We sell servo kits (amplifier, motor and cables) through our web shop to people who build small dispensers, labellers and pick-and-place heads. The amplifier is finished. Now we need our own motor for it: a small 200 V AC servo motor, 50 W at the shaft, with an absolute encoder built in. That means 0.159 N m all day at 3000 rpm, 0.59 N m in short bursts and 6000 rpm at the top. The amplifier gives 0.67 A a phase steady and 2.8 A peak. It feeds the encoder 5 V plus a 3.6 V backup battery, and reads position over RS-485. I want at least 100,000 steps a turn, and the turn count must survive a power cut. Plan for 30,000 a year at about $40 factory cost.

It goes on the usual 40 mm servo mount: 40 mm square flange, 30 h7 pilot 2.5 mm high, two M4 screws on a 46 mm circle put in from the motor's side, and an 8 h6 shaft reaching 25 mm out. Keep it within 65 mm behind the mounting face, 40 mm above the shaft axis and 320 g without cables. Motors may sit 45 mm apart. The mounting plate is aluminium and ends level with the flange's top, and the cables run forward over that edge. The shaft sees 98 N sideways, two thirds of the way out, and 29 N endways, plus a 98 N push when a coupling goes on. Bearings should last 15,000 hours at 3000 rpm. Air is up to 40 °C, with dust and splashes, so IP65 everywhere except the shaft opening.

Returns are what hurt us: cables torn in transit or on the machine, and cables connected the wrong way round. A customer must be able to change either cable with a screwdriver, and must not be able to connect it wrongly.

The designer's answer:

## What the amplifier and the coupling ask

The rated point needs 0.159 / 0.67 = 0.24 N m per ampere, and the peak needs 0.59 / 2.8 = 0.21. The torque constant must therefore reach about 0.25, to leave something for friction.

The side load acts 16.7 mm before the mounting face. With bearing centres 4.2 and 33 mm behind it, the lever is 20.9 mm and the span 28.8 mm. The rear bearing carries 98 × 20.9 / 28.8 = 71 N and the front one 98 + 71 = 169 N.

## Dividing 65 mm of length

| Choice | Taken | Alternative | Why it loses |
|---|---|---|---|
| Winding | One coil on each of 12 teeth, 10 poles | Overlapping coils | Three crossing layers of 1.8 mm heads add 3.6 mm at each end: 63.7 mm of the 65, with more copper to heat |
| Housing | Separate flange, frame and rear bracket | Flange and frame as one pot | A stator bonded into the pot would cover the screws that clamp the front bearing: they stand at 13 mm radius, its bore at 10.5 |
| Frame metal | Aluminium | Zinc | About 15 cm³ × 3.9 g/cm³ adds 58 g: 343 g against 320 |
| Encoder | Optical disc | Magnetic chip on the axis | A common 14-bit chip gives 16,384 steps |
| Cables | Screwed plugs | Fixed leads | One torn lead brings the whole motor back |

The length becomes 6 mm flange, 28 mm frame, 4.5 mm bracket and 18 mm encoder cover: 56.5 mm.

Two opposite corners of the body are relieved for the M4 heads; the other two carry the M2.5 tie bolts. A notch under the encoder plug's pad lets a straight hex key reach the upper mounting screw.

## Torque across a 0.29 mm gap

The stator bore is 21 mm and the banded rotor 20.42 mm. Thirty-nine sheets of 0.35 mm make a 13.65 mm stack. Each tooth carries 107 turns of 0.212 mm wire, four coils in series per phase. Resistance is 4 × 107 × 0.043 m × 0.49 ohm/m = 9 ohms.

- **Torque:** I estimate 0.25 N m/A. With 0.006 N m of friction and iron loss, the rated point takes 0.165 / 0.25 = 0.66 A of the 0.67 available. At 2.8 A, saturation leaves an estimated 0.65 N m.
- **Voltage:** at 6000 rpm (628 rad/s) the motor induces 0.25 × 628 / √3 = 91 V between lines, well under 200 V.
- **Heat:** 3 × 0.67² × 9 = 12 W cold, about 16 W with hot copper, plus 2 W in iron and bearings. The stack is bonded into the frame, so the heat runs through frame and flange into the mounting plate. I estimate a winding at about 100 °C.
- **Magnets:** each 1.2 g segment pulls with about 4.2 N at 6000 rpm. Ten of them load the 0.1 × 15 mm band with 42 / (2π) = 6.7 N, or 4.5 MPa against a yield strength of about 200 MPa, so the band would hold them without the glue.

The rotor sits directly on the output shaft, so no reducer takes up length or adds play.

## Holding the shaft against coupling and push

The front bearing is a 6900 (10 × 22 × 6). It takes 169 N sideways and up to 29 + 13 = 42 N endways, where 13 N is the preload: about 175 N equivalent. With a 2.7 kN rating, (2700 / 175)³ million turns is 20,000 h at 3000 rpm. The 688 used at the rear, rated about 1.25 kN, would last only 2,000 h here; under its own 71 N it lasts 30,000 h.

A pull outwards goes through the shaft's collar and the bearing to a shoulder in the flange. A push inwards goes through a circlip and the bearing to a steel retainer with three M2 screws. At 98 N each screw takes 33 N, or 16 MPa in its 2.07 mm²; the circlip's groove holds about 1 kN. The rear bearing slides, and a wave washer preloads both.

The shaft's highest bending stress is at the step from 8 to 9 mm: 98 × 13.4 / 50.3 = 26 MPa. Even tripled for the sharp step and the grooves, that is 78 MPa, against about 250 MPa that C45 endures in rotating bending.

## Position that survives a power cut

An LED shines through an 18 mm glass disc onto a sensor under the encoder board, whose chips, RS-485 driver included, are not in the model yet. Its main track has 256 periods; interpolated 512-fold, that is 131,072 steps. A small magnet on the same hub lets the turn counter run from the battery at about 10 µA. Two dowels in the rear bracket place the board over the tracks.

## Plugs that fit one way

Both plugs stand on top, inside the 40 mm width, with their glands facing forward, at least 21.6 mm above the axis where the plate's edge is at 20 mm. They differ in size, so they cannot be swapped. Each receptacle has a key 7 mm high, above the 5.5 mm pins and the 6.2 mm earth pin: a reversed plug stops on it before any contact meets.

The cost aim decides the connection inside. The three phase contacts plug straight into clips on the ring-shaped star board behind the coils, so nobody solders leads in a narrow well. The encoder needs six leads with a loop, because its cover must come off.

O-rings of 1 mm cord sit in 0.75 mm of room at both frame joints and under the cover. The plug gaskets are squeezed from 1 to 0.8 mm, set by metal sleeves.

## Pieces at 30,000 a year

| Pieces | Material | Process, and what it asks |
|---|---|---|
| Flange, frame, rear bracket, cover | Aluminium A380 | Die-cast; draft or slides, even walls, seats machined |
| Laminations | M270-35A | Progressive die |
| End and terminal insulators, power receptacle | PBT-GF30 V0 | Moulded; gated faces set back where a neighbour lies close |
| Encoder base; lead grommet | PPS-GF40; PA6 V0 | Moulded |
| Shaft | C45 | Turned and ground; a relief at each shoulder that locates a piece |
| Rotor yoke | Sintered steel | Pressed; one section along its length |
| Bearing retainer | DC01 | Stamped, countersunk |
| Disc hub | 6061-T6 | Turned |
| Power contacts; earth pin | Phosphor bronze; brass C260 | Bent wire; cold-headed |
| Boards | FR4 | Etched and routed |
| Gaskets; sleeve and barriers | NBR; insulating paper | Die-cut |

Bearings, magnets, band, disc, plugs, cables, seals and screws are bought.

## Building it round the magnets

1. Key and bond the yoke to the shaft, then add magnets and band. Slip on the retainer before the front bearing: its 19 mm bore will not pass the rotor. Press on both bearings and fit the circlip.
2. Set the rotor in the flange and drive the retainer screws past it.
3. Wind the stator, solder the star board, varnish, and bond the stator in the frame. Fit the earth pin and the power receptacle.
4. Lower the frame over the rotor, add the rear bracket and tighten the tie bolts.
5. Fit the encoder base, lamp, hub, disc and encoder board; centre the disc on the turning shaft before its glue cures.
6. Close the cover and screw on the plugs.

In service each plug comes off with four M2 screws. The stator is bonded and cannot be replaced.

## Check against the brief

| Target | Verdict |
|---|---|
| 50 W, 0.159 N m at 0.67 A | To be tested; about 0.66 A, a thin margin; if it fails, the stack must grow |
| 0.59 N m peak; 6000 rpm | To be tested; 0.65 N m and 91 V estimated |
| All day in 40 °C air | To be tested |
| 100,000 steps; turns kept | To be tested; 131,072 intended |
| Standard mount | Met in nominal size: 40 mm flange, 30 × 2.5 mm pilot, two M4 holes on 46 mm, 8 mm shaft 25 mm out; h7 and h6 must still be put on the drawings |
| 65 mm behind the face | Met, 56.5 mm |
| 40 mm above the axis | Met, 34.5 mm at the power gland nut |
| 45 mm spacing | Met, 40 mm wide |
| 320 g | To be weighed; 285 g estimated |
| Shaft loads, 15,000 h | Met by calculation for each bearing: 20,000 h front, 30,000 h rear |
| IP65 except at the shaft | To be tested |
| Cables changed with a screwdriver, no wrong connection | Met; but unplugging the encoder cuts its battery, so the turns must be set again |
| Cables not torn | Not shown; the pull that each gland holds must be tested |
| $40 | Not costed; served by castings, mouldings, tooth-wound coils and plug-in phase contacts; pieces and tooling must be priced before release |

One weak spot I do not accept: there is no brake; a vertical axis drops when power goes, and can crush a hand. Before release the kit must gain a spring-applied brake for such axes, mounted on the axis itself; its holding torque, release supply and price are still open, and the model still lacks this brake.

Weak spots I accept:

- The shaft opening has a gap of 1 to 1.5 mm all round and no seal, so the motor must not face an oil-filled gearbox.
- The power gland starts 3.9 mm behind the mounting face, so a taller mounting plate would block its cable.

Still open: the encoder's chips must be placed, and their pin assignments checked against their data sheets, before boards are ordered.

design.py (build123d, millimetres) builds the pieces and their assembly, and ends with product, the parts list, where each made piece names the folder of its shop programs. Its other words: bodies: what moves as one, the first standing still; joins: how the copies of a body hold; joints: a tree, each at 0 in the pose drawn; cables: drawn only; order: each copy with the way it comes from, and how far; show: about six seconds of the product at work; stands: false if it is held, hung or bolted down; mounted: what a wall, door or bench holds; in_place: wound, tied or threaded where it sits; carries: the load of its use; yearly: how many are made in a year; spec: the ratings, loads, sizes and flows of such a product; drives: what moves each axis; tools: tool points with their payload. Part 1 of 2:

FILE: design.py
"""50 W AC servo motor with a 40 mm flange, an optical absolute encoder and two angled plugs.

The motor's axis is Y; the mounting face is y = 0 and the shaft points to -y. Heights are taken from the axis.
"""
import math

from build123d import *


# Body
SIDE = 40
HALF = SIDE / 2
CORNER_R = 2
RELIEF_AT = 12.5  # corner reliefs for the heads of the mounting screws, ISO 4762 M4
REAR_RELIEF_AT = 13.3  # they narrow along the frame
RELIEF_R = 3.5
RELIEF_FLARE = 1.5
RELIEF_EDGE_R = 0.5
MOUNT_CORNERS = [(-1, 1), (1, -1)]
TIE_CORNERS = [(1, 1), (-1, -1)]
DRAFT = 1.5
CORE_DRAFT = 5
CAST_R = 0.8
LEAD_IN = 0.3
GATE_ROOM = 0.5  # a moulding's gated face stands back so far, as room for the vestige
HEX_KEY_ROOM, HEX_KEY_CORNER_R, HEX_KEY_DRAFT = 3.6, 1.5, 1  # for those screws' key, ISO 2936 size 3
M2, M2_PITCH, M2_CLOSE, M2_CLEAR = 2, 0.4, 2.2, 2.4
TAP_RUN = 1.5 * M2_PITCH + 0.05  # drilled below the thread

# Front flange: the 40 mm servo flange standard
FLANGE_T = 6
PILOT_D, PILOT_H = 30, 2.5
PILOT_RELIEF_W, PILOT_RELIEF_DEPTH = 0.9, 0.2
MOUNT_PCD, MOUNT_D, MOUNT_SINK_D = 46, 4.5, 5.1
MOUNT_AT = MOUNT_PCD / 2 * math.cos(math.radians(45))
TIE_PCD, TIE_D, TIE_SINK_D = 47, 2.5, 3.1
TIE_AT = TIE_PCD / 2 * math.cos(math.radians(45))
MOUNT_HOLES = [(sx * MOUNT_AT, sz * MOUNT_AT) for sx, sz in MOUNT_CORNERS]
TIE_HOLES = [(sx * TIE_AT, sz * TIE_AT) for sx, sz in TIE_CORNERS]
MOUTH_D = 12
MOUTH_CHAMFER = 0.2
FRONT_BEARING = (10, 22, 6, 13.8)  # 6900 ZZ: bore, outside, width, inner ring
FRONT_BEARING_Y = 1.2
FRONT_SEAT_D = 22.02  # H7, the retainer clamps the outer ring against its shoulder
BALL_SHARE = 0.55  # of a bearing's section
RING_RELIEF_D, RING_RELIEF_DEPTH = 19, 1.5  # room for the circlip
RETAINER_D, RETAINER_T, RETAINER_PLAY, RETAINER_NIP = 31, 1.21, 0.2, 0.04
RETAINER_Y = FRONT_BEARING_Y + FRONT_BEARING[2]
FRONT_BOSS_END = RETAINER_Y - RETAINER_NIP
RETAINER_SCREWS, RETAINER_SCREW_R, RETAINER_SCREW_L, RETAINER_THREAD_DEPTH = 3, 13, 5, 4.5
FLAT_HEAD_D, FLAT_HEAD_H, RETAINER_SINK_D = 3.5, 0.85, 3.7  # JCIS 10-70 M2, whose low head leaves a land in the plate
FLANGE_WEB, FLANGE_POCKET_R, FLANGE_POCKET_W, FLANGE_POCKET_ARC = 3.5, 13.9, 2.4, 90
SPIGOT_PLAY, SPIGOT_BORE, SPIGOT_H = 0.02, 31, 2.5  # H7/g6
FRONT_ORING_D, ORING_D, ORING_CORD = 33, 33.5, 1
ORING_GROOVE_W, ORING_GROOVE_DEPTH = 1.5, 0.75

# Frame
FRAME_L = 28
FRONT_BORE, FRAME_BORE = 34.5, 35  # the stack stops on the step between them
FRONT_SPIGOT_D, SPIGOT_D = FRONT_BORE - SPIGOT_PLAY, FRAME_BORE - SPIGOT_PLAY
TIE_CORE_D, TIE_WAIST_D = 3.7, 2.8
POWER_X, POWER_Y = 7.5, 23.4
POWER_PAD = (25, 18.4, 1.5)  # width, length, corner
POWER_PAD_TOP = 23
PAD_DRAFT, PAD_MARGIN = 2, 0.05
POWER_SCREWS = (20.5, 13.8)
POWER_SEAT = (15.6, 15.8, 1.8)
POWER_WELL = (10.6, 7.4, 1.6)
POWER_WELL_X, POWER_WELL_FLOOR, WELL_DRAFT = 5.4, 19.6, 2
POWER_WELL_Y = POWER_Y + (POWER_SEAT[1] - POWER_WELL[1]) / 2
WINDOW_Y = 27.4  # behind this the well is open to the bore
GROMMET_T, GROMMET_PLAY, TONGUE_W, TONGUE_END_R = 0.6, 0.05, 8.6, 16.4
TONGUE_LEAN = 4  # the mould's halves shut on each other along the tongue's edges
SEAT_DEPTH = 1
PLUG_THREAD_DEPTH = 3.6
SEAT_THREAD_DEPTH = 4.2
DOWEL_D, DOWEL_FIT, DOWEL_CLEAR = 2, 0.006, 2.2  # m6, pressed into reamed holes
DOWEL_OVERSIZE = 0.01  # keeps the smallest pin tight in the largest H7 hole of a warm casting
STATOR_DOWEL_X, STATOR_DOWEL_Y, STATOR_DOWEL_L = 1.5, 19.5, 6  # clocks both stator and receptacle

# Rear bracket
BRACKET_Y = FLANGE_T + FRAME_L
BRACKET_T, EAR_T, EAR_AT = 4.5, 2.5, 12.8
TIE_CLEAR, TIE_L = 2.9, 35
REAR_BEARING = (8, 16, 5, 10.6)  # 688 ZZ: bore, outside, width, inner ring
REAR_SEAT_D, REAR_SEAT_FLOOR = 16.01, 2.5  # H7, the outer ring slides
REAR_BOSS_D, REAR_BOSS_H = 19.6, 3.5
BRACKET_RECESS = 0.5
BRACKET_BORE = 11
WAVE_OD, WAVE_ID, WAVE_T, WAVES = 15.7, 12, 0.15, 3
WAVE_ROOM, WAVE_PRELOAD = 1, 0.6  # 13 N on both bearings
REAR_BEARING_Y = BRACKET_Y + REAR_SEAT_FLOOR - WAVE_ROOM - REAR_BEARING[2]
BRACKET_END = BRACKET_Y + BRACKET_T

# Encoder cover
COVER_Y = BRACKET_END
LENGTH = 56.5
COVER_L = LENGTH - COVER_Y
COVER_FOOT = 6.3
COVER_D, COVER_FLATS, COVER_EDGE_R, COVER_BLEND_R = 35.8, 32.6, 1.5, 5
COVER_WALL, COVER_CORE_DRAFT, COVER_ROOT_R = 1.4, 2.5, 0.5
COVER_SCREWS = [(way * x, way * z) for way in (1, -1) for x, z in ((11, 17.7), (17.7, -10.1))]
COVER_SCREW_L = 10
HEAD_POCKET_D, HEAD_POCKET_DEPTH = 5.2, 4
SIGNAL_X, SIGNAL_Y = -8.5, 50.3
SIGNAL_PAD = (21, 11, 1.5)
SIGNAL_PAD_TOP = 21.2
SIGNAL_PAD_T = 6
SIGNAL_NECK_W, SIGNAL_NECK_FOOT = 12.6, 9.5
SIGNAL_SCREWS = (16.6, 7.2)
SIGNAL_SEAT = (11, 7.6, 1.2)
SIGNAL_WELL = (9.6, 6, 1.4)
SKIRT_T, SKIRT_END_R = 0.5, 16

# Stator: 12 slots
SLOTS = 12
STATOR_D, STATOR_BORE = 34.96, 21
SHEET_T, SHEETS = 0.35, 39  # counted off to the stack's length, within half a sheet
STACK_Y = 11.75
STACK_L = SHEETS * SHEET_T
STACK_END = STACK_Y + STACK_L
TOOTH_STEP = 360 / SLOTS
HALF_STEP = TOOTH_STEP / 2
STATOR_TURN = -115  # the first tooth, from +x about the axis
TOOTH_W, SLOT_OPENING, SLOT_CORNER_R = 2.5, 1.4, 0.2
SLOT_IN, SLOT_OUT = 11.2, 15.45  # along the tooth
GUIDE_W, GUIDE_FLOOR, GUIDE_ANGLE = 2.15, 16.85, TOOTH_STEP  # groove for the frame's dowel
PEG_CIRCLE_R, PEG_HOLE_D, PEG_D, PEG_L, PEG_TEETH = 16.25, 1, 0.85, 1.3, (0, 5, 7)
LINER_T, LINER_PLAY, LINER_CUFF = 0.13, 0.02, 1.1
LINING = LINER_PLAY + LINER_T
WEDGE_T, WEDGE_PLAY = 0.18, 0.1
INSULATOR_D, INSULATOR_T, INSULATOR_H, INSULATOR_PLAY = 33.7, 0.8, 2.9, 0.05
LIP_OUT = STATOR_BORE / 2 + INSULATOR_PLAY + INSULATOR_T + LINER_PLAY
LINER_L = STACK_L + 2 * (INSULATOR_T + LINER_CUFF)
BARRIER_OD, BARRIER_ID = 34.2, 20.6
TURNS, WIRE_D, ENAMEL_D = 107, 0.212, 0.24
COIL_IN, COIL_OUT, COIL_HEAD = SLOT_IN + LINING + WEDGE_T, SLOT_OUT - SLOT_CORNER_R, 1.8
COIL_GAP = 0.8  # the winding needle's lane
TERMINAL_R, TERMINAL_D, TERMINAL_L, TERMINAL_FOOT, TERMINAL_SKEW = 16.25, 0.5, 3.4, 0.8, 5
TERMINAL_ANGLES = [k * TOOTH_STEP + TERMINAL_SKEW * (-1) ** k for k in range(SLOTS)]
WRAP_W, WRAP_H = 1.6, 0.9  # room round each terminal pin for three turns of the wire
STAR_OD, STAR_ID, STAR_T, STAR_HOLE_D = 34.6, 20.7, 0.8, 0.7
STAR_Y = STACK_END + INSULATOR_H
STAR_KEY_W, STAR_KEY_R, STAR_KEY_ANGLES, KEY_PLAY = 2, 16.3, (105, 225, 285), 0.1  # the board fits one way only
STAR_SLEEVE_L, STAR_SLEEVE_NOTCH = 5.7, 1.9
SLEEVE_KEY_ANGLE, SLEEVE_KEY_ARC, SLEEVE_SLOT_ARC, SLEEVE_KEY_L = 165, 12, 13, 2.5  # too wide for the seam, too long for the notch
GATE_FLAT_ANGLE = -HALF_STEP  # midway between two terminal pins
PHASE_PITCH, PHASE_STAND = 3, 0.75  # the phase contacts pass so far behind the star board
PHASE_XS = [POWER_WELL_X + k * PHASE_PITCH for k in (-1, 0, 1)]
PHASE_Y = STAR_Y + STAR_T + PHASE_STAND
JAW = (1.5, 1.8, 1.4)  # spring clip for each of them: width, length, height
JAW_Z, JAW_T, JAW_GAP, JAW_LIP = 12.2, 0.12, 0.7, 0.5

# Rotor: 10 poles
SHAFT_D, SHAFT_OUT = 8, 25
SHAFT_CHAMFER = 0.3
LAND_D, LAND_Y = 9, -3.3
CENTRE_D, CENTRE_PILOT_D, CENTRE_DEPTH = 2.8, 1.25, 3.2  # centre hole DIN 332 A 1.25
JOURNAL_FIT = 0.005  # k5
JOURNAL_RUN = 0.4
REAR_CENTRE_D = 2.2
GROOVE_W, GROOVE_DEPTH = 1.1, 0.2  # for the circlip DIN 471 10 x 1, and as a relief at each ground shoulder
CLIP_T, CLIP_BACK, CLIP_END, CLIP_LUG, CLIP_HOLE_D, CLIP_GAP = 1, 1.8, 0.9, 3.3, 1.5, 1  # DIN 471 10 x 1
CLIP_LAND = 1.3
COLLAR_D = 12
YOKE_BORE, YOKE_PLAY, YOKE_AF, YOKE_L = 10, 0.03, 15.6, 15
YOKE_Y = STACK_Y + (STACK_L - YOKE_L) / 2
ROTOR_KEY_W, ROTOR_KEY_L, KEYSEAT_DEPTH, KEYWAY_DEPTH = 2, 10, 1.2, 1  # DIN 6885 A 2 x 2 x 10
KEYWAY_PLAY, KEYWAY_R = 0.1, 0.2
KEYSEAT_X, KEYSEAT_Y = YOKE_BORE / 2 - KEYSEAT_DEPTH, YOKE_Y + YOKE_L / 2
NECK_D, STUB_D, STUB_FLAT = 7, 4.98, 2
POLES = 10
MAGNET_W, MAGNET_BOND, ROTOR_D = 5, 0.05, 20.2  # the glue line takes up the magnets' tolerance
BAND_T, BAND_PLAY = 0.1, 0.02  # seamless, so that the running gap of 0.29 holds all round

# Encoder
HUB_Y = 40.5
HUB_D, HUB_BORE, HUB_L = 9, 5, 6
HUB_FLANGE_D, HUB_FLANGE_T, DISC_SEAT = 10.4, 0.8, 4.4
TURN_MAGNET_D, TURN_MAGNET_T, TURN_MAGNET_SEAT, TURN_MAGNET_PLAY = 6, 1.5, 5.2, 0.1
SET_SCREW_AT, SET_SCREW_L = 2, 2.5
SHAFT_END = HUB_Y + 4.8
FLAT_Y = HUB_Y + 0.7
DISC_D, DISC_BORE, DISC_T, DISC_PLAY = 18, 8, 1, 0.2  # the play lets its tracks be centred
BASE_T, BASE_BORE, BASE_PLAY = 1.5, 7.8, 0.15
BASE_PILOT_D, BASE_PILOT_H = 10.8, 1.4
POST_R, POST_D, POST_H, POSTS = 12.4, 4.2, 9.3, 3
POST_START, POST_ROOT_R = -90, 0.5
MOULD_DRAFT = 0.6
ENCODER_DOWEL_ANGLES, ENCODER_DOWEL_L, ENCODER_DOWEL_IN = (120, 300), 14, 3
BOARD_PILOT_D, BOARD_SLOT_L = 2.05, 2.5  # a hole on the first dowel, a slot on the second
TRACK_R = 6.9  # optical radius of the iC-PN1856 sensor, which stands 1 behind the disc
LAMP, LENS_D, LAMP_H = (4.4, 3.6, 1), 3.4, 3.2
LAMP_BOARD, LAMP_BOARD_T, LAMP_BOARD_R = (8.4, 10, 1), 0.8, 9.6
LAMP_FLOOR, LAMP_PLAY = 0.9, 0.08
LAMP_Y = BRACKET_END + LAMP_FLOOR + LAMP_BOARD_T
STACKER, STACKER_R, STACKER_PITCH, STACKER_PIN, STACKER_FOOT, STACKER_H = (4, 2, 1.5), 12.7, 2, 0.5, 2, 9.6
BOARD_D, BOARD_FLATS, BOARD_T = 30.4, 27.6, 1
BOARD_Y = BRACKET_END + POST_H
BOARD_SCREW_L = 14
LAMP_PADS = [(way * STACKER_PITCH / 2, STACKER_R) for way in (-1, 1)]
LAMP_HOLE_D = 1
HEADER = (8, 4.2, 2.9)  # JST SH, 6 ways, side entry
HEADER_X, HEADER_Z = -7.4, 5
HEADER_PITCH, HEADER_WALL, HEADER_DEPTH, LEAD_PLUG_OUT, LEAD_PLUG_GRIP = 1, 0.5, 3, 2, 0.04

# Plugs
GASKET_T, GASKET_GAP = 1, 0.8
PLATE_T = 1.4
PLUG_SCREW_L = 6
SLEEVE_D, SLEEVE_BORE = 3, 2.2
PAN_D, PAN_H, WASHERS_T = 3.5, 1.3, 0.8
LOCK_WASHER_D, LOCK_WASHER_T = 4, 0.5
POWER_HOOD = (16.4, 13.2, 34)  # width, length, top
POWER_HOOD_CORNER, POWER_HOOD_BLEND, HOOD_EDGE, HOOD_BEVEL = 2, 1.5, 0.6, 1.1
SIGNAL_HOOD = (12.8, 8, 33.1)
SIGNAL_HOOD_R, SIGNAL_HOOD_CORNER = 3.2, 1.8
HOOD_WALL = 1.1
POWER_PANEL, SIGNAL_PANEL = (5, 2, 0.5), (3.8, 1.5, 0.4)  # sunk panel in each hood
PANEL_DEPTH, POWER_PANEL_Y = 0.25, 3.4
RIB_W = 1.9
POWER_CABLE_Z, SIGNAL_CABLE_Z = 28.2, 27.6
POWER_NUT = (12.6, 10.2, 3.9)  # diameter, length, front face
SIGNAL_NUT = (12, 9.9, 34.7)
NUT_FLUTES, FLUTE_R, NUT_NOSE, NUT_STEP, NUT_NOSE_R = 30, 0.38, 1.8, 0.45, 0.8
NUT_MOUTH_D, NUT_END_T, NUT_FLAT = 7.6, 1.2, 0.9
POWER_NUT_TURN, SIGNAL_NUT_TURN = -20, -60
BUSH_SQUEEZE = 0.4  # on the cable's diameter
POWER_COLLET_Y, SIGNAL_COLLET_Y = 0.9, -0.3
GLAND_D, GLAND_BORE, BUSH_L = 9.5, 7.6, 4.5
GLAND_BACK = 2.6  # from the nut's face to the gland's mouth
COLLET_FINGERS, COLLET_SLIT, COLLET_COLLAR_D = 10, 0.4, 9
POWER_CABLE_D, POWER_SHEATH_BORE, POWER_CABLE_END = 6.4, 5, -5.6
POWER_CORE_D = 2
SIGNAL_CABLE_D, SIGNAL_SHEATH_BORE, BRAID_BORE = 5.6, 4.6, 3.8
SIGNAL_CABLE_END = (-10.5, 0.7, 22.9)
SIGNAL_CABLE_DROOP = 15
BRAID_OUT = 0.8
SIGNAL_CORE_D = 1.1
PIN_TAIL, PIN_H, TOWER_H = 1.6, 5.5, 2.2
POWER_PIN_Y, CONTACT_RUN, CONTACT_BEND_R = 2.7, -2.3, 1.2
POWER_PINS = [(x - POWER_X, POWER_PIN_Y) for x in PHASE_XS]
CONTACT_CRANK, CONTACT_END = PHASE_Y - POWER_Y - POWER_PIN_Y, JAW_Z - JAW_LIP - POWER_PAD_TOP
COMB_W, COMB_SLOT, COMB_END = 8.8, 1, -2.6
EARTH_PIN, EARTH_PIN_D, EARTH_PIN_H = (4.3, -0.6), 1, 6.2  # makes first and breaks last
EARTH_HEX_AF, EARTH_HEX_H, EARTH_THREAD_L, EARTH_ROOM_D = 3.2, 1.4, 4, 4.4
RECEPTACLE_SCREW, RECEPTACLE_SCREW_L = (-0.3, -2.2), 5
TOWER_FRONT, TOWER_STEP = 1.2, (2.1, 2.2)
SIGNAL_PINS = [((k - 2.5) * 1.2, -0.4 if k % 2 else 0.7) for k in range(6)]
POWER_PIN_D, POWER_PIN_HOLE_D, SIGNAL_PIN_D = 0.8, 0.9, 0.6
KEY_H = 7  # above every pin: a plug that is turned round stops on the key before a contact meets, IEC 61984
POWER_KEY, SIGNAL_KEY = ((-3.6, 0.4), (2, 2)), ((0, 2), (3, 1))  # place, size
PLUG_PLAY, SOCKET_STEP = 0.1, 1.6


def across(y):
    """The plane across the motor at y; its normal points to the shaft's tip."""
    return Plane.XZ.offset(-y)


def level(z, x=0, y=0):
    return Plane(origin=(x, y, z))


def polar(r, angle):
    return r * math.cos(math.radians(angle)), r * math.sin(math.radians(angle))


def lean(height, angle):
    return height * math.tan(math.radians(angle))


def grid(size, x=0, y=0):
    return [(x + sx * size[0] / 2, y + sy * size[1] / 2) for sx in (-1, 1) for sy in (-1, 1)]


def half_section(points):
    """Half of a round piece: corners (r, y), (r, y, chamfer) or (r, y, -radius)."""
    with BuildSketch() as half:
        with BuildLine():
            Polyline([p[:2] for p in points], close=True)
        make_face()
        for r, y, size in (p for p in points if len(p) == 3):
            corner = half.vertices().sort_by_distance((r, y, 0))[0]
            if size > 0:
                chamfer(corner, size)
            else:
                fillet(corner, -size)
    return half.sketch


def body_outline(reliefs=(), start=REAR_RELIEF_AT):
    """The motor's square, with the given corners relieved."""
    far = HALF + 5
    flare = lean(far - start, RELIEF_FLARE)
    with BuildSketch() as outline:
        RectangleRounded(SIDE, SIDE, CORNER_R)
        for sx, sz in reliefs:
            corners = [(start, start), (far, start - flare), (far, far), (start - flare, far)]
            with BuildLine():
                Polyline([(sx * x, sz * z) for x, z in corners], close=True)
            make_face(mode=Mode.SUBTRACT)
            for x, z, radius in ((start, start, RELIEF_R), (HALF, start, RELIEF_EDGE_R), (start, HALF, RELIEF_EDGE_R)):
                fillet(outline.vertices().sort_by_distance((sx * x, sz * z, 0))[0], radius)
    return outline.sketch


def cover_outline(inset=0):
    """The round of the encoder cover, with a flat on each side."""
    with BuildSketch() as outline:
        Circle(COVER_D / 2 - inset)
        Rectangle(COVER_FLATS - 2 * inset, COVER_D + 1, mode=Mode.INTERSECT)
        fillet(outline.vertices(), COVER_BLEND_R - inset)
    return outline.sketch


def turned(point, angle):
    cos, sin = polar(1, angle)
    return point[0] * cos - point[1] * sin, point[0] * sin + point[1] * cos


def slot_side(inset=0):
    """One side of a stator slot about +X, from the bore through the mouth to the middle of its back"""
    mouth, flank, slant = SLOT_OPENING / 2 - inset, -TOOTH_W / 2 - inset, math.cos(math.radians(HALF_STEP))
    return [(STATOR_BORE / 2 - 1, mouth), ((SLOT_IN + inset) / slant - lean(mouth, HALF_STEP), mouth),
            turned((SLOT_IN + inset, flank), HALF_STEP), turned((SLOT_OUT - inset, flank), HALF_STEP), ((SLOT_OUT - inset) / slant, 0)]


def slot_outline(inset=0):
    side = slot_side(inset)
    with BuildSketch() as slot:
        Polygon(*((x, -y) for x, y in side[:-1]), *side[::-1], align=None)
        fillet([v for v in slot.vertices() if abs(v.Y) > SLOT_OPENING], SLOT_CORNER_R - inset)
    return slot.sketch


POST_HOLES = [polar(POST_R, POST_START + k * 360 / POSTS) for k in range(POSTS)]  # as seen from behind, y down
ENCODER_DOWELS = [polar(POST_R, angle) for angle in ENCODER_DOWEL_ANGLES]
RETAINER_HOLES = [polar(RETAINER_SCREW_R, k * 360 / RETAINER_SCREWS) for k in range(RETAINER_SCREWS)]
PEGS = [polar(PEG_CIRCLE_R, tooth * TOOTH_STEP) for tooth in PEG_TEETH]
TERMINALS = [polar(TERMINAL_R, angle) for angle in TERMINAL_ANGLES]
STATOR_DOWEL = (STATOR_DOWEL_X - POWER_X, STATOR_DOWEL_Y - POWER_Y)  # from the middle of the plug pad
BACK = (0, 1, 0)
UPRIGHT = (Align.CENTER, Align.CENTER, Align.MIN)


# Housing


# The cored ring between the rear bracket's bearing boss and spigot
BRACKET_RING = [
    (REAR_BOSS_D / 2, -REAR_BOSS_H),
    (REAR_BOSS_D / 2 + lean(REAR_BOSS_H + BRACKET_RECESS, CORE_DRAFT), BRACKET_RECESS, -CAST_R),
    (SPIGOT_BORE / 2 - lean(SPIGOT_H + BRACKET_RECESS, CORE_DRAFT), BRACKET_RECESS, -CAST_R),
    (SPIGOT_BORE / 2, -SPIGOT_H),
]


def flange_pockets(stock=0):
    """Cored between the retainer's screws"""
    with BuildPart() as pocket:
        with BuildSketch(across(FRONT_BOSS_END + stock)):
            with BuildLine(mode=Mode.PRIVATE):
                middle = CenterArc((0, 0), FLANGE_POCKET_R, 180 - FLANGE_POCKET_ARC / 2, FLANGE_POCKET_ARC)
            SlotArc(middle, FLANGE_POCKET_W + 2 * lean(stock, CORE_DRAFT))
        extrude(amount=FRONT_BOSS_END + stock - FLANGE_WEB, taper=CORE_DRAFT)
        fillet(pocket.edges().group_by(Axis.Y)[0], CAST_R)
    return [pocket.part.rotate(Axis.Y, k * 360 / RETAINER_SCREWS) for k in range(RETAINER_SCREWS)]


def make_front_flange():
    seat_r, recess_r, top = FRONT_SEAT_D / 2, (RETAINER_D + RETAINER_PLAY) / 2, FLANGE_T + SPIGOT_H
    relief_y, groove_y = FRONT_BEARING_Y - RING_RELIEF_DEPTH, FLANGE_T + ORING_GROOVE_W
    with BuildPart() as flange:
        extrude(across(0) * body_outline(), FLANGE_T, dir=BACK, taper=DRAFT)
        # pilot and its relief
        revolve(half_section([(0, -PILOT_H), (PILOT_D / 2, -PILOT_H, LEAD_IN), (PILOT_D / 2, 0), (0, 0)]), Axis.Y)
        with BuildSketch(across(0)):
            Circle(PILOT_D / 2 + PILOT_RELIEF_W)
            Circle(PILOT_D / 2, mode=Mode.SUBTRACT)
        extrude(amount=-PILOT_RELIEF_DEPTH, mode=Mode.SUBTRACT)
        # spigot with O-ring groove
        revolve(half_section([(0, FLANGE_T), (FRONT_ORING_D / 2, FLANGE_T), (FRONT_ORING_D / 2, groove_y), (FRONT_SPIGOT_D / 2, groove_y),
                              (FRONT_SPIGOT_D / 2, top, LEAD_IN), (0, top)]), Axis.Y)
        # shaft passage, bearing seat, and the retainer's recess and threads
        revolve(half_section([
            (0, -PILOT_H), (MOUTH_D / 2 + MOUTH_CHAMFER, -PILOT_H), (MOUTH_D / 2, MOUTH_CHAMFER - PILOT_H), (MOUTH_D / 2, relief_y),
            (RING_RELIEF_D / 2, relief_y), (RING_RELIEF_D / 2, FRONT_BEARING_Y), (seat_r, FRONT_BEARING_Y),
            (seat_r, FRONT_BOSS_END - LEAD_IN), (seat_r + LEAD_IN, FRONT_BOSS_END),
            (recess_r, FRONT_BOSS_END), (recess_r, top - LEAD_IN), (recess_r + LEAD_IN, top), (0, top)]), Axis.Y, mode=Mode.SUBTRACT)
        add(flange_pockets(), mode=Mode.SUBTRACT)
        with Locations(Plane((0, FRONT_BOSS_END, 0), (1, 0, 0), BACK)):
            with Locations(RETAINER_HOLES):
                CounterBoreHole((M2 - M2_PITCH) / 2, M2 / 2, RETAINER_THREAD_DEPTH, RETAINER_THREAD_DEPTH + TAP_RUN)
        with Locations(across(0)):
            with Locations(MOUNT_HOLES):
                CounterSinkHole(MOUNT_D / 2, MOUNT_SINK_D / 2, counter_sink_angle=90)
            with Locations(TIE_HOLES):
                CounterSinkHole(TIE_D / 2, TIE_SINK_D / 2, counter_sink_angle=90)
    return flange.part


def make_bearing_retainer():
    """Bears on the front bearing's outer ring and takes the inward thrust"""
    with BuildPart() as retainer:
        add(ring(RETAINER_D, RING_RELIEF_D, RETAINER_T))
        with Locations(level(RETAINER_T)):
            with Locations(RETAINER_HOLES):
                CounterSinkHole(M2_CLOSE / 2, RETAINER_SINK_D / 2, counter_sink_angle=90)
    return retainer.part


def power_well(inset=0, lift=0, setback=0):
    """The well under the power receptacle and its window into the bore, about y = 0, with its front moved in by `setback`"""
    width, length, corner = smaller(POWER_WELL, inset)
    top, floor, edge = POWER_PAD_TOP - SEAT_DEPTH, POWER_WELL_FLOOR + lift, WINDOW_Y - POWER_WELL_Y + inset
    with BuildPart() as well:
        with BuildSketch(-level(top, POWER_WELL_X, setback / 2)):
            RectangleRounded(width, length - setback, corner)
        extrude(amount=top - JAW_Z, taper=WELL_DRAFT)
        with BuildSketch(Plane.YZ):
            Polygon((-HALF, 0), (edge + lean(floor, WELL_DRAFT), 0), (edge, floor), (-HALF, floor), align=None)
        extrude(amount=HALF, both=True, mode=Mode.SUBTRACT)
    return well.part


def frame_body(stock=0):
    """The frame's cast form without its bore, with stock on both ends and on the plug pad."""
    pad_y, middle = POWER_Y - FLANGE_T, FRAME_L / 2
    core_r = TIE_WAIST_D / 2 + (TIE_CORE_D - TIE_WAIST_D) / 2 * (middle + stock) / middle
    with BuildPart() as body:
        loft([across(-stock) * body_outline(MOUNT_CORNERS, RELIEF_AT), across(FRAME_L + stock) * body_outline(MOUNT_CORNERS)], ruled=True)
        # plug pad, flush with the right side
        with BuildSketch(level(POWER_PAD_TOP + stock, POWER_X, pad_y)):
            RectangleRounded(*smaller(POWER_PAD, lean(stock, PAD_DRAFT) - PAD_MARGIN))
        extrude(amount=HALF - CORNER_R - POWER_PAD_TOP - stock, taper=-PAD_DRAFT)
        with Locations((HALF, pad_y, HALF)):
            Box(SIDE, SIDE, SIDE, align=(Align.MIN, Align.CENTER, Align.CENTER), mode=Mode.SUBTRACT)
        # receptacle seat and the well for its contacts
        with BuildSketch(level(POWER_PAD_TOP - SEAT_DEPTH, POWER_X, pad_y)):
            RectangleRounded(*POWER_SEAT)
        extrude(amount=SEAT_DEPTH + stock, taper=-CORE_DRAFT, mode=Mode.SUBTRACT)
        add(Pos(0, POWER_WELL_Y - FLANGE_T) * power_well(), mode=Mode.SUBTRACT)
        # cored ways of the tie bolts
        for x, z in TIE_HOLES:
            way = half_section([(0, -stock), (core_r, -stock), (TIE_WAIST_D / 2, middle), (core_r, FRAME_L + stock), (0, FRAME_L + stock)])
            revolve(level(z, x) * way, Axis((x, 0, z), BACK), mode=Mode.SUBTRACT)
    return body.part


def make_frame():
    front_r, r, step = FRONT_BORE / 2, FRAME_BORE / 2, STACK_Y - FLANGE_T
    with BuildPart() as frame:
        add(frame_body())
        revolve(half_section([(0, 0), (front_r + LEAD_IN, 0), (front_r, LEAD_IN), (front_r, step), (r, step),
                              (r, FRAME_L - LEAD_IN), (r + LEAD_IN, FRAME_L), (0, FRAME_L)]), Axis.Y, mode=Mode.SUBTRACT)
        with Locations(level(POWER_PAD_TOP, POWER_X, POWER_Y - FLANGE_T)):
            with Locations(grid(POWER_SCREWS)):
                CounterBoreHole((M2 - M2_PITCH) / 2, M2 / 2, PLUG_THREAD_DEPTH, PLUG_THREAD_DEPTH + TAP_RUN)
        # earth pin, receptacle screw and dowel
        with Locations(level(POWER_PAD_TOP - SEAT_DEPTH, POWER_X, POWER_Y - FLANGE_T)):
            with Locations(EARTH_PIN, RECEPTACLE_SCREW):
                CounterBoreHole((M2 - M2_PITCH) / 2, M2 / 2, SEAT_THREAD_DEPTH, SEAT_THREAD_DEPTH + TAP_RUN)
            with Locations(STATOR_DOWEL):
                CounterSinkHole(DOWEL_D / 2, DOWEL_D / 2 + LEAD_IN, STATOR_DOWEL_L, counter_sink_angle=118)
    return frame.part


def bracket_plate(stock=0):
    """The rear bracket's square plate, thinned to an ear under each tie bolt, with stock on both faces."""
    with BuildPart() as plate:
        with BuildSketch(across(-stock)):
            add(body_outline(MOUNT_CORNERS))
            if stock:
                offset(amount=lean(stock, DRAFT))
        extrude(amount=-BRACKET_T - 2 * stock, taper=DRAFT)
        with BuildSketch(across(EAR_T)):
            with Locations([(sx * (EAR_AT + HALF / 2), sz * (EAR_AT + HALF / 2)) for sx, sz in TIE_CORNERS]):
                RectangleRounded(HALF, HALF, RELIEF_R)
        extrude(amount=-BRACKET_T, taper=-2 * DRAFT, mode=Mode.SUBTRACT)
    return plate.part


def make_rear_bracket():
    with BuildPart() as bracket:
        add(bracket_plate())
        # spigot with O-ring groove, and bearing boss
        revolve(half_section([(0, 0), (ORING_D / 2, 0), (ORING_D / 2, -ORING_GROOVE_W), (SPIGOT_D / 2, -ORING_GROOVE_W),
                              (SPIGOT_D / 2, -SPIGOT_H, LEAD_IN), (SPIGOT_BORE / 2, -SPIGOT_H), (SPIGOT_BORE / 2, -REAR_BOSS_H),
                              (0, -REAR_BOSS_H)]), Axis.Y)
        revolve(half_section([*BRACKET_RING, (SPIGOT_BORE / 2, -REAR_BOSS_H)]), Axis.Y, mode=Mode.SUBTRACT)
        # bearing seat and the encoder's pilot bore
        revolve(half_section([
            (0, -REAR_BOSS_H), (REAR_SEAT_D / 2 + LEAD_IN, -REAR_BOSS_H), (REAR_SEAT_D / 2, LEAD_IN - REAR_BOSS_H),
            (REAR_SEAT_D / 2, REAR_SEAT_FLOOR), (BRACKET_BORE / 2, REAR_SEAT_FLOOR), (BRACKET_BORE / 2, BRACKET_T - LEAD_IN),
            (BRACKET_BORE / 2 + LEAD_IN, BRACKET_T), (0, BRACKET_T)]), Axis.Y, mode=Mode.SUBTRACT)
        # groove for the cover's O-ring
        with BuildSketch(across(BRACKET_T)):
            Circle(ORING_D / 2 + ORING_GROOVE_W)
            Circle(ORING_D / 2, mode=Mode.SUBTRACT)
        extrude(amount=ORING_GROOVE_DEPTH, mode=Mode.SUBTRACT)
        with BuildSketch(across(0)):
            with Locations(TIE_HOLES):
                Circle(TIE_CLEAR / 2)
            with Locations(COVER_SCREWS + [(x, -y) for x, y in POST_HOLES]):
                Circle(M2 / 2)
        extrude(amount=-BRACKET_T, mode=Mode.SUBTRACT)
        # the encoder's dowels
        with Locations(Plane((0, BRACKET_T, 0), (1, 0, 0), BACK)):
            with Locations(ENCODER_DOWELS):
                CounterSinkHole(DOWEL_D / 2, DOWEL_D / 2 + LEAD_IN, BRACKET_T, counter_sink_angle=90)
    return bracket.part


def cover_room():
    """The hollow of the encoder cover"""
    with BuildPart() as room:
        extrude(across(0) * cover_outline(COVER_WALL), COVER_L - COVER_WALL, dir=BACK, taper=COVER_CORE_DRAFT)
        fillet(room.edges().group_by(Axis.Y)[-1], CAST_R)
    return room.part


SIGNAL_NECK_Y = SIGNAL_Y - COVER_Y - SIGNAL_PAD[1] / 2 - lean(SIGNAL_PAD_T, DRAFT)


def hex_key_way(size=HALF):
    """Lets a straight key pass under the plug pad to the upper mounting screw"""
    with BuildPart() as way:
        with BuildSketch(across(SIGNAL_NECK_Y - LEAD_IN)):
            with Locations((HEX_KEY_ROOM / 2 - MOUNT_AT, HEX_KEY_ROOM / 2 + MOUNT_AT)):
                RectangleRounded(size, size, HEX_KEY_CORNER_R, align=Align.MAX)
        extrude(amount=-size, taper=-HEX_KEY_DRAFT)
    return way.part


def signal_pad():
    """The encoder plug's pad on its neck."""
    with BuildPart() as pad:
        with BuildSketch(level(SIGNAL_PAD_TOP, SIGNAL_X, SIGNAL_Y - COVER_Y)):
            RectangleRounded(*SIGNAL_PAD)
        extrude(amount=-SIGNAL_PAD_T, taper=-DRAFT)
        with BuildSketch(across(SIGNAL_NECK_Y)):
            with Locations((SIGNAL_X, SIGNAL_NECK_FOOT)):
                Rectangle(SIGNAL_NECK_W, SIGNAL_PAD_TOP - SIGNAL_PAD_T / 2 - SIGNAL_NECK_FOOT, align=(Align.CENTER, Align.MIN))
        extrude(amount=-SIGNAL_PAD[1], taper=DRAFT)
        add(hex_key_way(), mode=Mode.SUBTRACT)
    return pad.part


def cover_body():
    """The encoder cover's cast form."""
    pad_y, dome_h = SIGNAL_Y - COVER_Y, COVER_L - COVER_FOOT
    with BuildPart() as body:
        extrude(across(0) * body_outline(MOUNT_CORNERS), COVER_FOOT, dir=BACK, taper=DRAFT)
        extrude(across(COVER_FOOT) * cover_outline(), dome_h, dir=BACK, taper=DRAFT)
        fillet(body.edges().group_by(Axis.Y)[-1], COVER_EDGE_R)
        fillet(body.faces().filter_by(Axis.Y).sort_by(Axis.Y)[1].inner_wires()[0].edges(), COVER_ROOT_R)
        add(signal_pad())
        # pockets over the tie bolts
        with BuildSketch(across(0)):
            with Locations(TIE_HOLES):
                Circle(HEAD_POCKET_D / 2)
        extrude(amount=-HEAD_POCKET_DEPTH, taper=CORE_DRAFT, mode=Mode.SUBTRACT)
        # the encoder's room, receptacle seat and lead well
        add(cover_room(), mode=Mode.SUBTRACT)
        with BuildSketch(level(SIGNAL_PAD_TOP - SEAT_DEPTH, SIGNAL_X, pad_y)):
            RectangleRounded(*SIGNAL_SEAT)
        extrude(amount=SEAT_DEPTH, taper=-CORE_DRAFT, mode=Mode.SUBTRACT)
        with BuildSketch(level(SIGNAL_PAD_TOP - SEAT_DEPTH, SIGNAL_X, pad_y)):
            RectangleRounded(*SIGNAL_WELL)
        extrude(amount=SIGNAL_NECK_FOOT + SEAT_DEPTH - SIGNAL_PAD_TOP, taper=2 * DRAFT, mode=Mode.SUBTRACT)
    return body.part


def make_encoder_cover():
    with BuildPart() as cover:
        add(cover_body())
        with BuildSketch(across(0)):
            with Locations(COVER_SCREWS):
                Circle(M2_CLEAR / 2)
        extrude(amount=-COVER_FOOT, mode=Mode.SUBTRACT)
        with Locations(level(SIGNAL_PAD_TOP, SIGNAL_X, SIGNAL_Y - COVER_Y)):
            with Locations(grid(SIGNAL_SCREWS)):
                CounterBoreHole((M2 - M2_PITCH) / 2, M2 / 2, PLUG_THREAD_DEPTH, PLUG_THREAD_DEPTH + TAP_RUN)
    return cover.part


def under_grommet():
    """The frame's bore, less the room of the grommet's tongue"""
    with BuildPart() as bore:
        Cylinder(FRAME_BORE / 2, POWER_WELL[1], rotation=(90, 0, 0))
        with BuildSketch(level(FRAME_BORE / 2, POWER_WELL_X, PHASE_Y - POWER_WELL_Y)):
            Rectangle(TONGUE_W, POWER_WELL[1], align=(Align.CENTER, Align.MIN))
        extrude(amount=JAW_Z - FRAME_BORE / 2, taper=TONGUE_LEAN, mode=Mode.SUBTRACT)
        Cylinder(TONGUE_END_R, POWER_WELL[1], rotation=(90, 0, 0))
    return bore.part


def grommet_room():
    return power_well(GROMMET_PLAY + GROMMET_T, GROMMET_T, GATE_ROOM)


def make_lead_grommet():
    """A tub that lines the power well; its tongue reaches into the bore behind the phase contacts"""
    with BuildPart() as grommet:
        add(power_well(GROMMET_PLAY, setback=GATE_ROOM))
        add(grommet_room(), mode=Mode.SUBTRACT)
        add(under_grommet(), mode=Mode.SUBTRACT)
    return grommet.part


def socket_size(hood):
    """The room inside a plug's hood: width, length, corner."""
    return hood[0] - 2 * HOOD_WALL - 1, hood[1] - 2 * HOOD_WALL, HOOD_WALL + 0.5


def smaller(size, by):
    return size[0] - 2 * by, size[1] - 2 * by, size[2] - by


def plug_gasket(pad, screws, hood):
    with BuildPart() as gasket:
        with BuildSketch():
            RectangleRounded(*pad)
            RectangleRounded(*socket_size(hood), mode=Mode.SUBTRACT)
            with Locations(grid(screws)):
                Circle(SLEEVE_D / 2, mode=Mode.SUBTRACT)
        extrude(amount=GASKET_T)
    return gasket.part


def make_power_gasket():
    return plug_gasket(POWER_PAD, POWER_SCREWS, POWER_HOOD)


def make_signal_gasket():
    return plug_gasket(SIGNAL_PAD, SIGNAL_SCREWS, SIGNAL_HOOD)


# Stator: built along Z, the first tooth on +X


def toothed_ring(outside, setback=0):
    """The stator's section, with bore and slots larger by `setback`"""
    with BuildSketch() as section:
        Circle(outside / 2)
        Circle(STATOR_BORE / 2 + setback, mode=Mode.SUBTRACT)
        slot = slot_outline(-setback)
        with PolarLocations(0, SLOTS, HALF_STEP):
            add(slot, mode=Mode.SUBTRACT)
    return section.sketch


def make_stator_lamination():
    with BuildPart() as lamination:
        with BuildSketch():
            add(toothed_ring(STATOR_D))
            with Locations(PEGS):
                Circle(PEG_HOLE_D / 2, mode=Mode.SUBTRACT)
            with PolarLocations(GUIDE_FLOOR + GUIDE_W / 2, 1, GUIDE_ANGLE):
                RectangleRounded(GUIDE_W, GUIDE_W, SLOT_CORNER_R, mode=Mode.SUBTRACT)
        extrude(amount=SHEET_T)
    return lamination.part


def make_slot_liner():
    """Lines the slot and its mouth. Its ends are hot-formed into cuffs over the insulators: 1.7 of creepage from wire to iron"""
    middle, depth = (LIP_OUT + SLOT_OUT) / 2, SLOT_OUT - LIP_OUT
    cuff_at = TOOTH_W / 2 + LINING - LINER_CUFF / 2
    with BuildPart() as liner:
        with BuildSketch():
            add(slot_outline(LINER_PLAY))
            add(slot_outline(LINING), mode=Mode.SUBTRACT)
            Circle(STATOR_BORE / 2 + INSULATOR_PLAY, mode=Mode.SUBTRACT)
        extrude(amount=LINER_L / 2)
        for inset, mode in ((LINER_PLAY, Mode.ADD), (LINING, Mode.SUBTRACT)):
            with BuildSketch(level(STACK_L / 2 + INSULATOR_T + inset)):
                for way in (-1, 1):
                    with Locations(turned((middle, -way * cuff_at), way * HALF_STEP)):
                        Rectangle(depth - 2 * inset, LINER_CUFF + 2 * (inset - LINER_PLAY), rotation=way * HALF_STEP)
            extrude(amount=LINER_CUFF - inset, mode=mode)
        mirror(about=Plane.XY)
    return liner.part


def make_slot_wedge():
    """Its wings shut the slot's mouth over the liner's lips, and its folded stem parts the two coils"""
    slant, wing = math.cos(math.radians(HALF_STEP)), -TOOTH_W / 2 - LINING - WEDGE_PLAY
    side = [turned((SLOT_IN + LINING, wing), HALF_STEP), turned((COIL_IN, wing), HALF_STEP),
            (COIL_IN / slant - lean(WEDGE_T, HALF_STEP), WEDGE_T), (COIL_OUT / slant - WEDGE_PLAY, WEDGE_T)]
    with BuildPart() as wedge:
        with BuildSketch():
            Polygon(((SLOT_IN + LINING) / slant, 0), *((x, -y) for x, y in side), *side[::-1], align=None)
        extrude(amount=LINER_L / 2, both=True)
    return wedge.part


def end_insulator(outside):
    """Covers one end of the stack; lips and a rim keep the coil heads"""
    with BuildPart() as insulator:
        extrude(toothed_ring(outside, INSULATOR_PLAY), INSULATOR_H)
        with BuildSketch(level(INSULATOR_T)):
            RegularPolygon(SLOT_OUT + INSULATOR_PLAY, SLOTS, major_radius=False, rotation=HALF_STEP)
            RegularPolygon(LIP_OUT, SLOTS, major_radius=False, rotation=HALF_STEP, mode=Mode.SUBTRACT)
        extrude(amount=INSULATOR_H, mode=Mode.SUBTRACT)
        with BuildSketch():
            with Locations(PEGS):
                Circle(PEG_D / 2)
        extrude(amount=-PEG_L, taper=DRAFT)
    return insulator.part


def make_end_insulator():
    return end_insulator(INSULATOR_D)


def sleeve_section(angle, length):
    """The star sleeve's wall, cut through the axis at that angle"""
    with BuildSketch(Plane.XZ.rotated((0, 0, angle))) as section:
        with Locations((STAR_OD / 2, 0)):
            Rectangle(LINER_T, length, align=Align.MIN)
    return section.sketch


def make_terminal_insulator():
    """The rear insulator, moulded round a terminal pin behind each tooth, with three keys that centre the star board"""
    with BuildPart() as insulator:
        add(end_insulator(STAR_OD))
        # lead-in and key for the star sleeve, and the gate's flat
        chamfer(insulator.edges().group_by(Axis.Z)[-1].sort_by(SortBy.LENGTH)[-1], LEAD_IN)
        revolve(sleeve_section(SLEEVE_KEY_ANGLE - SLEEVE_KEY_ARC / 2, SLEEVE_KEY_L), revolution_arc=SLEEVE_KEY_ARC)
        with PolarLocations(STAR_OD / 2, 1, GATE_FLAT_ANGLE):
            Box(2 * GATE_ROOM, STAR_OD, INSULATOR_H, align=UPRIGHT, mode=Mode.SUBTRACT)
        # the terminal pins and the board's keys
        with BuildSketch(level(INSULATOR_H)):
            with Locations([Location(place, angle) for place, angle in zip(TERMINALS, TERMINAL_ANGLES)]):
                Rectangle(2 * WRAP_W, WRAP_W)
        extrude(amount=-WRAP_H, mode=Mode.SUBTRACT)
        with BuildSketch(level(TERMINAL_FOOT)):
            with Locations(TERMINALS):
                Circle(TERMINAL_D / 2)
        extrude(amount=INSULATOR_H, mode=Mode.SUBTRACT)
        with BuildSketch(level(INSULATOR_H - LEAD_IN)):
            with Locations([Location(polar(STAR_KEY_R, angle), angle) for angle in STAR_KEY_ANGLES]):
                RectangleRounded(INSULATOR_T + KEY_PLAY, STAR_KEY_W, 0.4, align=(Align.MIN, Align.CENTER))
        extrude(amount=LEAD_IN + STAR_T)
        chamfer(insulator.edges().group_by(Axis.Z)[-1], 2 * KEY_PLAY)
    return insulator.part


def plain_pin(d, length, lead):
    with BuildPart() as pin:
        Cylinder(d / 2, length, align=UPRIGHT)
        chamfer(pin.edges().filter_by(GeomType.CIRCLE), lead)
    return pin.part


def make_terminal_pin():
    with BuildPart() as pin:
        Cylinder(TERMINAL_D / 2, TERMINAL_L, align=UPRIGHT)
        chamfer(pin.edges().sort_by(Axis.Z)[-1], TERMINAL_D / 4)
    return pin.part


def make_winding_barrier():
    """Lies on each end shield, facing the winding"""
    return ring(BARRIER_OD, BARRIER_ID, LINER_T)


def make_coil():
    """One wire: wrapped on a terminal pin, wound round two neighbouring teeth opposite ways, and wrapped on the next pin"""
    core_l, wrap_z = STACK_L + 2 * (INSULATOR_T + LINING), STACK_L / 2 + INSULATOR_H - WRAP_H
    with BuildPart() as coil:
        for r in (COIL_IN, COIL_OUT):
            with BuildSketch(Plane.YZ.offset(r)):
                RectangleRounded(2 * lean(r, HALF_STEP) - COIL_GAP, core_l + 2 * COIL_HEAD, COIL_HEAD)
        loft()
        Box(SIDE, TOOTH_W + 2 * LINING, core_l, mode=Mode.SUBTRACT)
        # the wrap and the wire that leads to it
        with BuildSketch(level(wrap_z + ENAMEL_D)):
            with Locations(TERMINALS[0]):
                Rectangle(WRAP_W, ENAMEL_D, align=(Align.MAX, Align.CENTER))
                Circle(TERMINAL_D / 2, mode=Mode.SUBTRACT)
        extrude(amount=ENAMEL_D)
        add(level(wrap_z, *TERMINALS[0]) * ring(TERMINAL_D + 2 * ENAMEL_D, TERMINAL_D, 3 * ENAMEL_D))
        mirror(about=Plane.XZ.rotated((0, 0, HALF_STEP)))
        # the crossover
        with BuildSketch(level(wrap_z + ENAMEL_D)):
            with PolarLocations(COIL_OUT - 1, 1, HALF_STEP):
                Rectangle(ENAMEL_D, COIL_GAP + 2 * COIL_HEAD)
        extrude(amount=ENAMEL_D)
    return coil.part


def make_star_board():
    with BuildPart() as board:
        with BuildSketch():
            Circle(STAR_OD / 2)
            Circle(STAR_ID / 2, mode=Mode.SUBTRACT)
            with Locations([Location(polar(STAR_KEY_R - KEY_PLAY, angle), angle) for angle in STAR_KEY_ANGLES]):
                RectangleRounded(STAR_KEY_W, STAR_KEY_W + 2 * KEY_PLAY, 0.5, align=(Align.MIN, Align.CENTER), mode=Mode.SUBTRACT)
            with Locations(TERMINALS):
                Circle(STAR_HOLE_D / 2, mode=Mode.SUBTRACT)
        extrude(amount=STAR_T)
    return board.part


# The star sleeve's seam lies in the middle of its notch, which clears the grommet's tongue; degrees from the top
NOTCH_EDGES = [math.degrees(math.asin((2 * POWER_WELL_X + way * (TONGUE_W + 2 * KEY_PLAY)) / STAR_OD)) for way in (-1, 1)]
SEAM_AT, NOTCH_ARC, SEAM_ARC = sum(NOTCH_EDGES) / 2, NOTCH_EDGES[1] - NOTCH_EDGES[0], 2
SLEEVE_TURN = SEAM_AT - 90
SLEEVE_SLOT_AT = STATOR_TURN + SLEEVE_KEY_ANGLE - SLEEVE_TURN  # from the seam


def make_star_sleeve():
    """A strip round the terminal pins and the star board, between them and the frame. Its slot takes the insulator's key one way only"""
    with BuildPart() as sleeve:
        for gap, length in ((SEAM_ARC, STAR_SLEEVE_L - STAR_SLEEVE_NOTCH), (NOTCH_ARC, STAR_SLEEVE_L)):
            revolve(sleeve_section(gap / 2, length), revolution_arc=360 - gap)
        revolve(sleeve_section(SLEEVE_SLOT_AT - SLEEVE_SLOT_ARC / 2, SLEEVE_KEY_L + KEY_PLAY), revolution_arc=SLEEVE_SLOT_ARC, mode=Mode.SUBTRACT)
    return sleeve.part


def make_phase_clip():
    """Two flared leaves that take a contact from -Y at any height that the stack's tolerance gives; drawn unsprung"""
    width, length, height = JAW
    leaf = [(width / 2, length / 2), (JAW_GAP / 2 + JAW_T, JAW_LIP - length / 2), (width / 2, -length / 2)]
    inside = [(x - JAW_T, min(y, length / 2 - JAW_T)) for x, y in leaf]
    with BuildPart() as clip:
        with BuildSketch():
            Polygon((0, length / 2 - JAW_T), *inside, *leaf[::-1], (0, length / 2), align=None)
            mirror(about=Plane.YZ)
        extrude(amount=height)
        with Locations((0, -JAW_LIP, 0)):
            Box(width, length, 4 * JAW_T, mode=Mode.SUBTRACT)
        Box(width, length, JAW_T, align=UPRIGHT)
    return clip.part


# Rotor

CLIP_GROOVE_Y = FRONT_BEARING_Y - GROOVE_W
SHAFT_STEPS = [  # diameter, from, to
    (SHAFT_D, -SHAFT_OUT, LAND_Y),
    (LAND_D, LAND_Y, CLIP_GROOVE_Y - CLIP_LAND),
    (FRONT_BEARING[0] + JOURNAL_FIT, CLIP_GROOVE_Y - CLIP_LAND, FRONT_BEARING_Y + FRONT_BEARING[2]),
    (COLLAR_D, FRONT_BEARING_Y + FRONT_BEARING[2], YOKE_Y),
    (YOKE_BORE - YOKE_PLAY, YOKE_Y, REAR_BEARING_Y),
    (REAR_BEARING[0] + JOURNAL_FIT, REAR_BEARING_Y, REAR_BEARING_Y + REAR_BEARING[2] + JOURNAL_RUN),
    (NECK_D, REAR_BEARING_Y + REAR_BEARING[2] + JOURNAL_RUN, HUB_Y),
    (STUB_D, HUB_Y, SHAFT_END),
]
COLLAR_STEP = 3
SHAFT_GROOVES = [  # diameter that it is cut into, from
    (FRONT_BEARING[0], CLIP_GROOVE_Y),
    (FRONT_BEARING[0], FRONT_BEARING_Y + FRONT_BEARING[2] - GROOVE_W),
    (YOKE_BORE, YOKE_Y),
    (REAR_BEARING[0], REAR_BEARING_Y),
    (HUB_BORE, HUB_Y),
]

def make_shaft():
    outline = []
    for k, (d, start, end) in enumerate(SHAFT_STEPS):
        outline.append((d / 2, start, SHAFT_CHAMFER) if k <= COLLAR_STEP else (d / 2, start))
        outline.append((d / 2, end, SHAFT_CHAMFER) if k >= COLLAR_STEP else (d / 2, end))
    with BuildPart() as shaft:
        revolve(half_section([(0, -SHAFT_OUT), *outline, (0, SHAFT_END)]), Axis.Y)
        with Locations(across(-SHAFT_OUT)):
            CounterSinkHole(CENTRE_PILOT_D / 2, CENTRE_D / 2, CENTRE_DEPTH, counter_sink_angle=60)
        # second centre, grooves and keyseat
        with Locations(Plane.ZX.offset(SHAFT_END)):
            CounterSinkHole(CENTRE_PILOT_D / 2, REAR_CENTRE_D / 2, CENTRE_DEPTH, counter_sink_angle=60)
        for d, start in SHAFT_GROOVES:
            with BuildSketch(across(start)):
                Circle(COLLAR_D / 2)
                Circle(d / 2 - GROOVE_DEPTH, mode=Mode.SUBTRACT)
            extrude(amount=-GROOVE_W, mode=Mode.SUBTRACT)
        with BuildSketch(Plane.YZ.offset(KEYSEAT_X)):
            with Locations((KEYSEAT_Y, 0)):
                SlotOverall(ROTOR_KEY_L, ROTOR_KEY_W)
        extrude(amount=ROTOR_KEY_W, mode=Mode.SUBTRACT)
        # flat for the hub's set screw
        with Locations((STUB_FLAT, FLAT_Y, 0)):
            Box(STUB_D, HUB_L, STUB_D, align=(Align.MIN, Align.MIN, Align.CENTER), mode=Mode.SUBTRACT)
    return shaft.part


def make_rotor_key():
    with BuildPart() as key:
        with BuildSketch(Plane.YZ):
            SlotOverall(ROTOR_KEY_L, ROTOR_KEY_W)
        extrude(amount=ROTOR_KEY_W)
    return key.part


def make_circlip():
    r = FRONT_BEARING[0] / 2 - GROOVE_DEPTH
    eye_r = (CLIP_LUG + CLIP_HOLE_D) / 4
    eye_angle = math.degrees(math.asin((CLIP_GAP / 2 + eye_r) / (r + CLIP_LUG - eye_r)))
    with BuildPart() as clip:
        with BuildSketch():
            with Locations(((CLIP_END - CLIP_BACK) / 2, 0)):
                Circle(r + (CLIP_END + CLIP_BACK) / 2)
            for angle in (-eye_angle, eye_angle):
                with Locations(polar(r + CLIP_LUG / 2 - eye_r / 2, angle)):
                    SlotOverall(CLIP_LUG + eye_r, 2 * eye_r, rotation=angle)
                with Locations(polar(r + CLIP_LUG - eye_r, angle)):
                    Circle(CLIP_HOLE_D / 2, mode=Mode.SUBTRACT)
            Circle(r, mode=Mode.SUBTRACT)
            Rectangle(r + CLIP_BACK, CLIP_GAP, align=(Align.MIN, Align.CENTER), mode=Mode.SUBTRACT)
        extrude(amount=CLIP_T)
    return clip.part


def yoke_keyway():
    with BuildSketch() as keyway:
        RectangleRounded(YOKE_BORE / 2 + KEYWAY_DEPTH, ROTOR_KEY_W + KEYWAY_PLAY, KEYWAY_R, align=(Align.MIN, Align.CENTER))
    return keyway.sketch


def make_rotor_yoke():
    with BuildPart() as yoke:
        with BuildSketch():
            RegularPolygon(YOKE_AF / 2, POLES, major_radius=False, rotation=180 / POLES)
            Circle(YOKE_BORE / 2, mode=Mode.SUBTRACT)
        extrude(amount=YOKE_L)
        chamfer(yoke.edges().filter_by(GeomType.CIRCLE), LEAD_IN)
        extrude(yoke_keyway(), YOKE_L, mode=Mode.SUBTRACT)
    return yoke.part


def make_magnet():
    with BuildPart() as magnet:
        with BuildSketch():
            Circle(ROTOR_D / 2)
            with Locations((YOKE_AF / 2 + MAGNET_BOND, 0)):
                Rectangle(MAGNET_W, MAGNET_W, align=(Align.MIN, Align.CENTER), mode=Mode.INTERSECT)
        extrude(amount=YOKE_L)
    return magnet.part


def ring(outside, bore, length):
    with BuildPart() as part:
        with BuildSketch():
            Circle(outside / 2)
            Circle(bore / 2, mode=Mode.SUBTRACT)
        extrude(amount=length)
    return part.part


def make_rotor_band():
    return ring(ROTOR_D + BAND_PLAY + 2 * BAND_T, ROTOR_D + BAND_PLAY, YOKE_L)


def make_inner_ring(bore, outside, width, inner):
    with BuildPart() as race:
        add(ring(inner, bore, width))
        chamfer(race.edges().filter_by(GeomType.CIRCLE).group_by(SortBy.RADIUS)[0], 0.2)
        with Locations((0, 0, width / 2)):
            Torus((bore + outside) / 4, BALL_SHARE * (outside - bore) / 4 + 0.02, mode=Mode.SUBTRACT)
    return race.part


def make_outer_ring(bore, outside, width, inner):
    """With its balls and shields as one"""
    with BuildPart() as race:
        add(ring(outside, outside - (inner - bore), width))
        chamfer(race.edges().filter_by(GeomType.CIRCLE).group_by(SortBy.RADIUS)[-1], 0.2)
        shields = ring(outside - 1, inner + 0.2, width - 2 * LEAD_IN)
        with Locations((0, 0, LEAD_IN)):
            add(shields)
        with Locations((0, 0, width / 2)):
            Torus((bore + outside) / 4, BALL_SHARE * (outside - bore) / 4)
    return race.part


def make_wave_washer():
    """At its free height"""
    rise = (WAVE_ROOM + WAVE_PRELOAD - WAVE_T) / 2
    with BuildPart() as washer:
        rims = [Edge.make_spline([(*polar(d / 2, a), rise * (1 - math.cos(math.radians(WAVES * a)))) for a in range(0, 360, 15)], periodic=True)
                for d in (WAVE_ID, WAVE_OD)]
        add(Solid.extrude(Face.make_surface_from_curves(*rims), (0, 0, WAVE_T)))
    return washer.part


def make_o_ring(bore):
    with BuildPart() as seal:
        Torus((bore + ORING_CORD) / 2, ORING_CORD / 2)
    return seal.part


# Encoder: built along Z, +Y toward the floor


def make_encoder_base():
    with BuildPart() as base:
        # its rim centres and clocks the cover, and has a flat for the gate
        with BuildSketch():
            add(cover_outline(COVER_WALL + BASE_PLAY))
            with Locations((0, COVER_WALL + BASE_PLAY - COVER_D / 2)):
                Rectangle(COVER_D, 2 * GATE_ROOM, mode=Mode.SUBTRACT)
        extrude(amount=BASE_T, taper=COVER_CORE_DRAFT)
        chamfer(base.edges().group_by(Axis.Z)[-1], LEAD_IN)
        with BuildSketch():
            Circle(BASE_PILOT_D / 2)
        extrude(amount=-BASE_PILOT_H)
        chamfer(base.edges().sort_by(Axis.Z)[0], LEAD_IN)
        with BuildSketch(level(-BASE_PILOT_H)):
            Circle(BASE_BORE / 2)
        extrude(amount=BASE_PILOT_H + BASE_T, taper=DRAFT, mode=Mode.SUBTRACT)
        # posts for the board
        with BuildSketch(level(BASE_T)):
            with Locations(POST_HOLES):
                Circle(POST_D / 2)
        extrude(amount=POST_H - BASE_T, taper=MOULD_DRAFT)
        top = base.faces().filter_by(Axis.Z).filter_by_position(Axis.Z, BASE_T / 2, 2 * BASE_T)[0]
        fillet(top.inner_wires().sort_by(SortBy.LENGTH)[:POSTS].edges(), POST_ROOT_R)
        with BuildSketch():
            with Locations(POST_HOLES):
                Circle(M2_CLEAR / 2)
        extrude(amount=POST_H, taper=MOULD_DRAFT, mode=Mode.SUBTRACT)
        # the dowels' holes and the lamp board's pocket
        with Locations(ENCODER_DOWELS):
            Hole(DOWEL_CLEAR / 2)
        with BuildSketch(level(LAMP_FLOOR, 0, LAMP_BOARD_R)):
            RectangleRounded(*smaller(LAMP_BOARD, -LAMP_PLAY))
        extrude(amount=BASE_T - LAMP_FLOOR, taper=-CORE_DRAFT, mode=Mode.SUBTRACT)
    return base.part
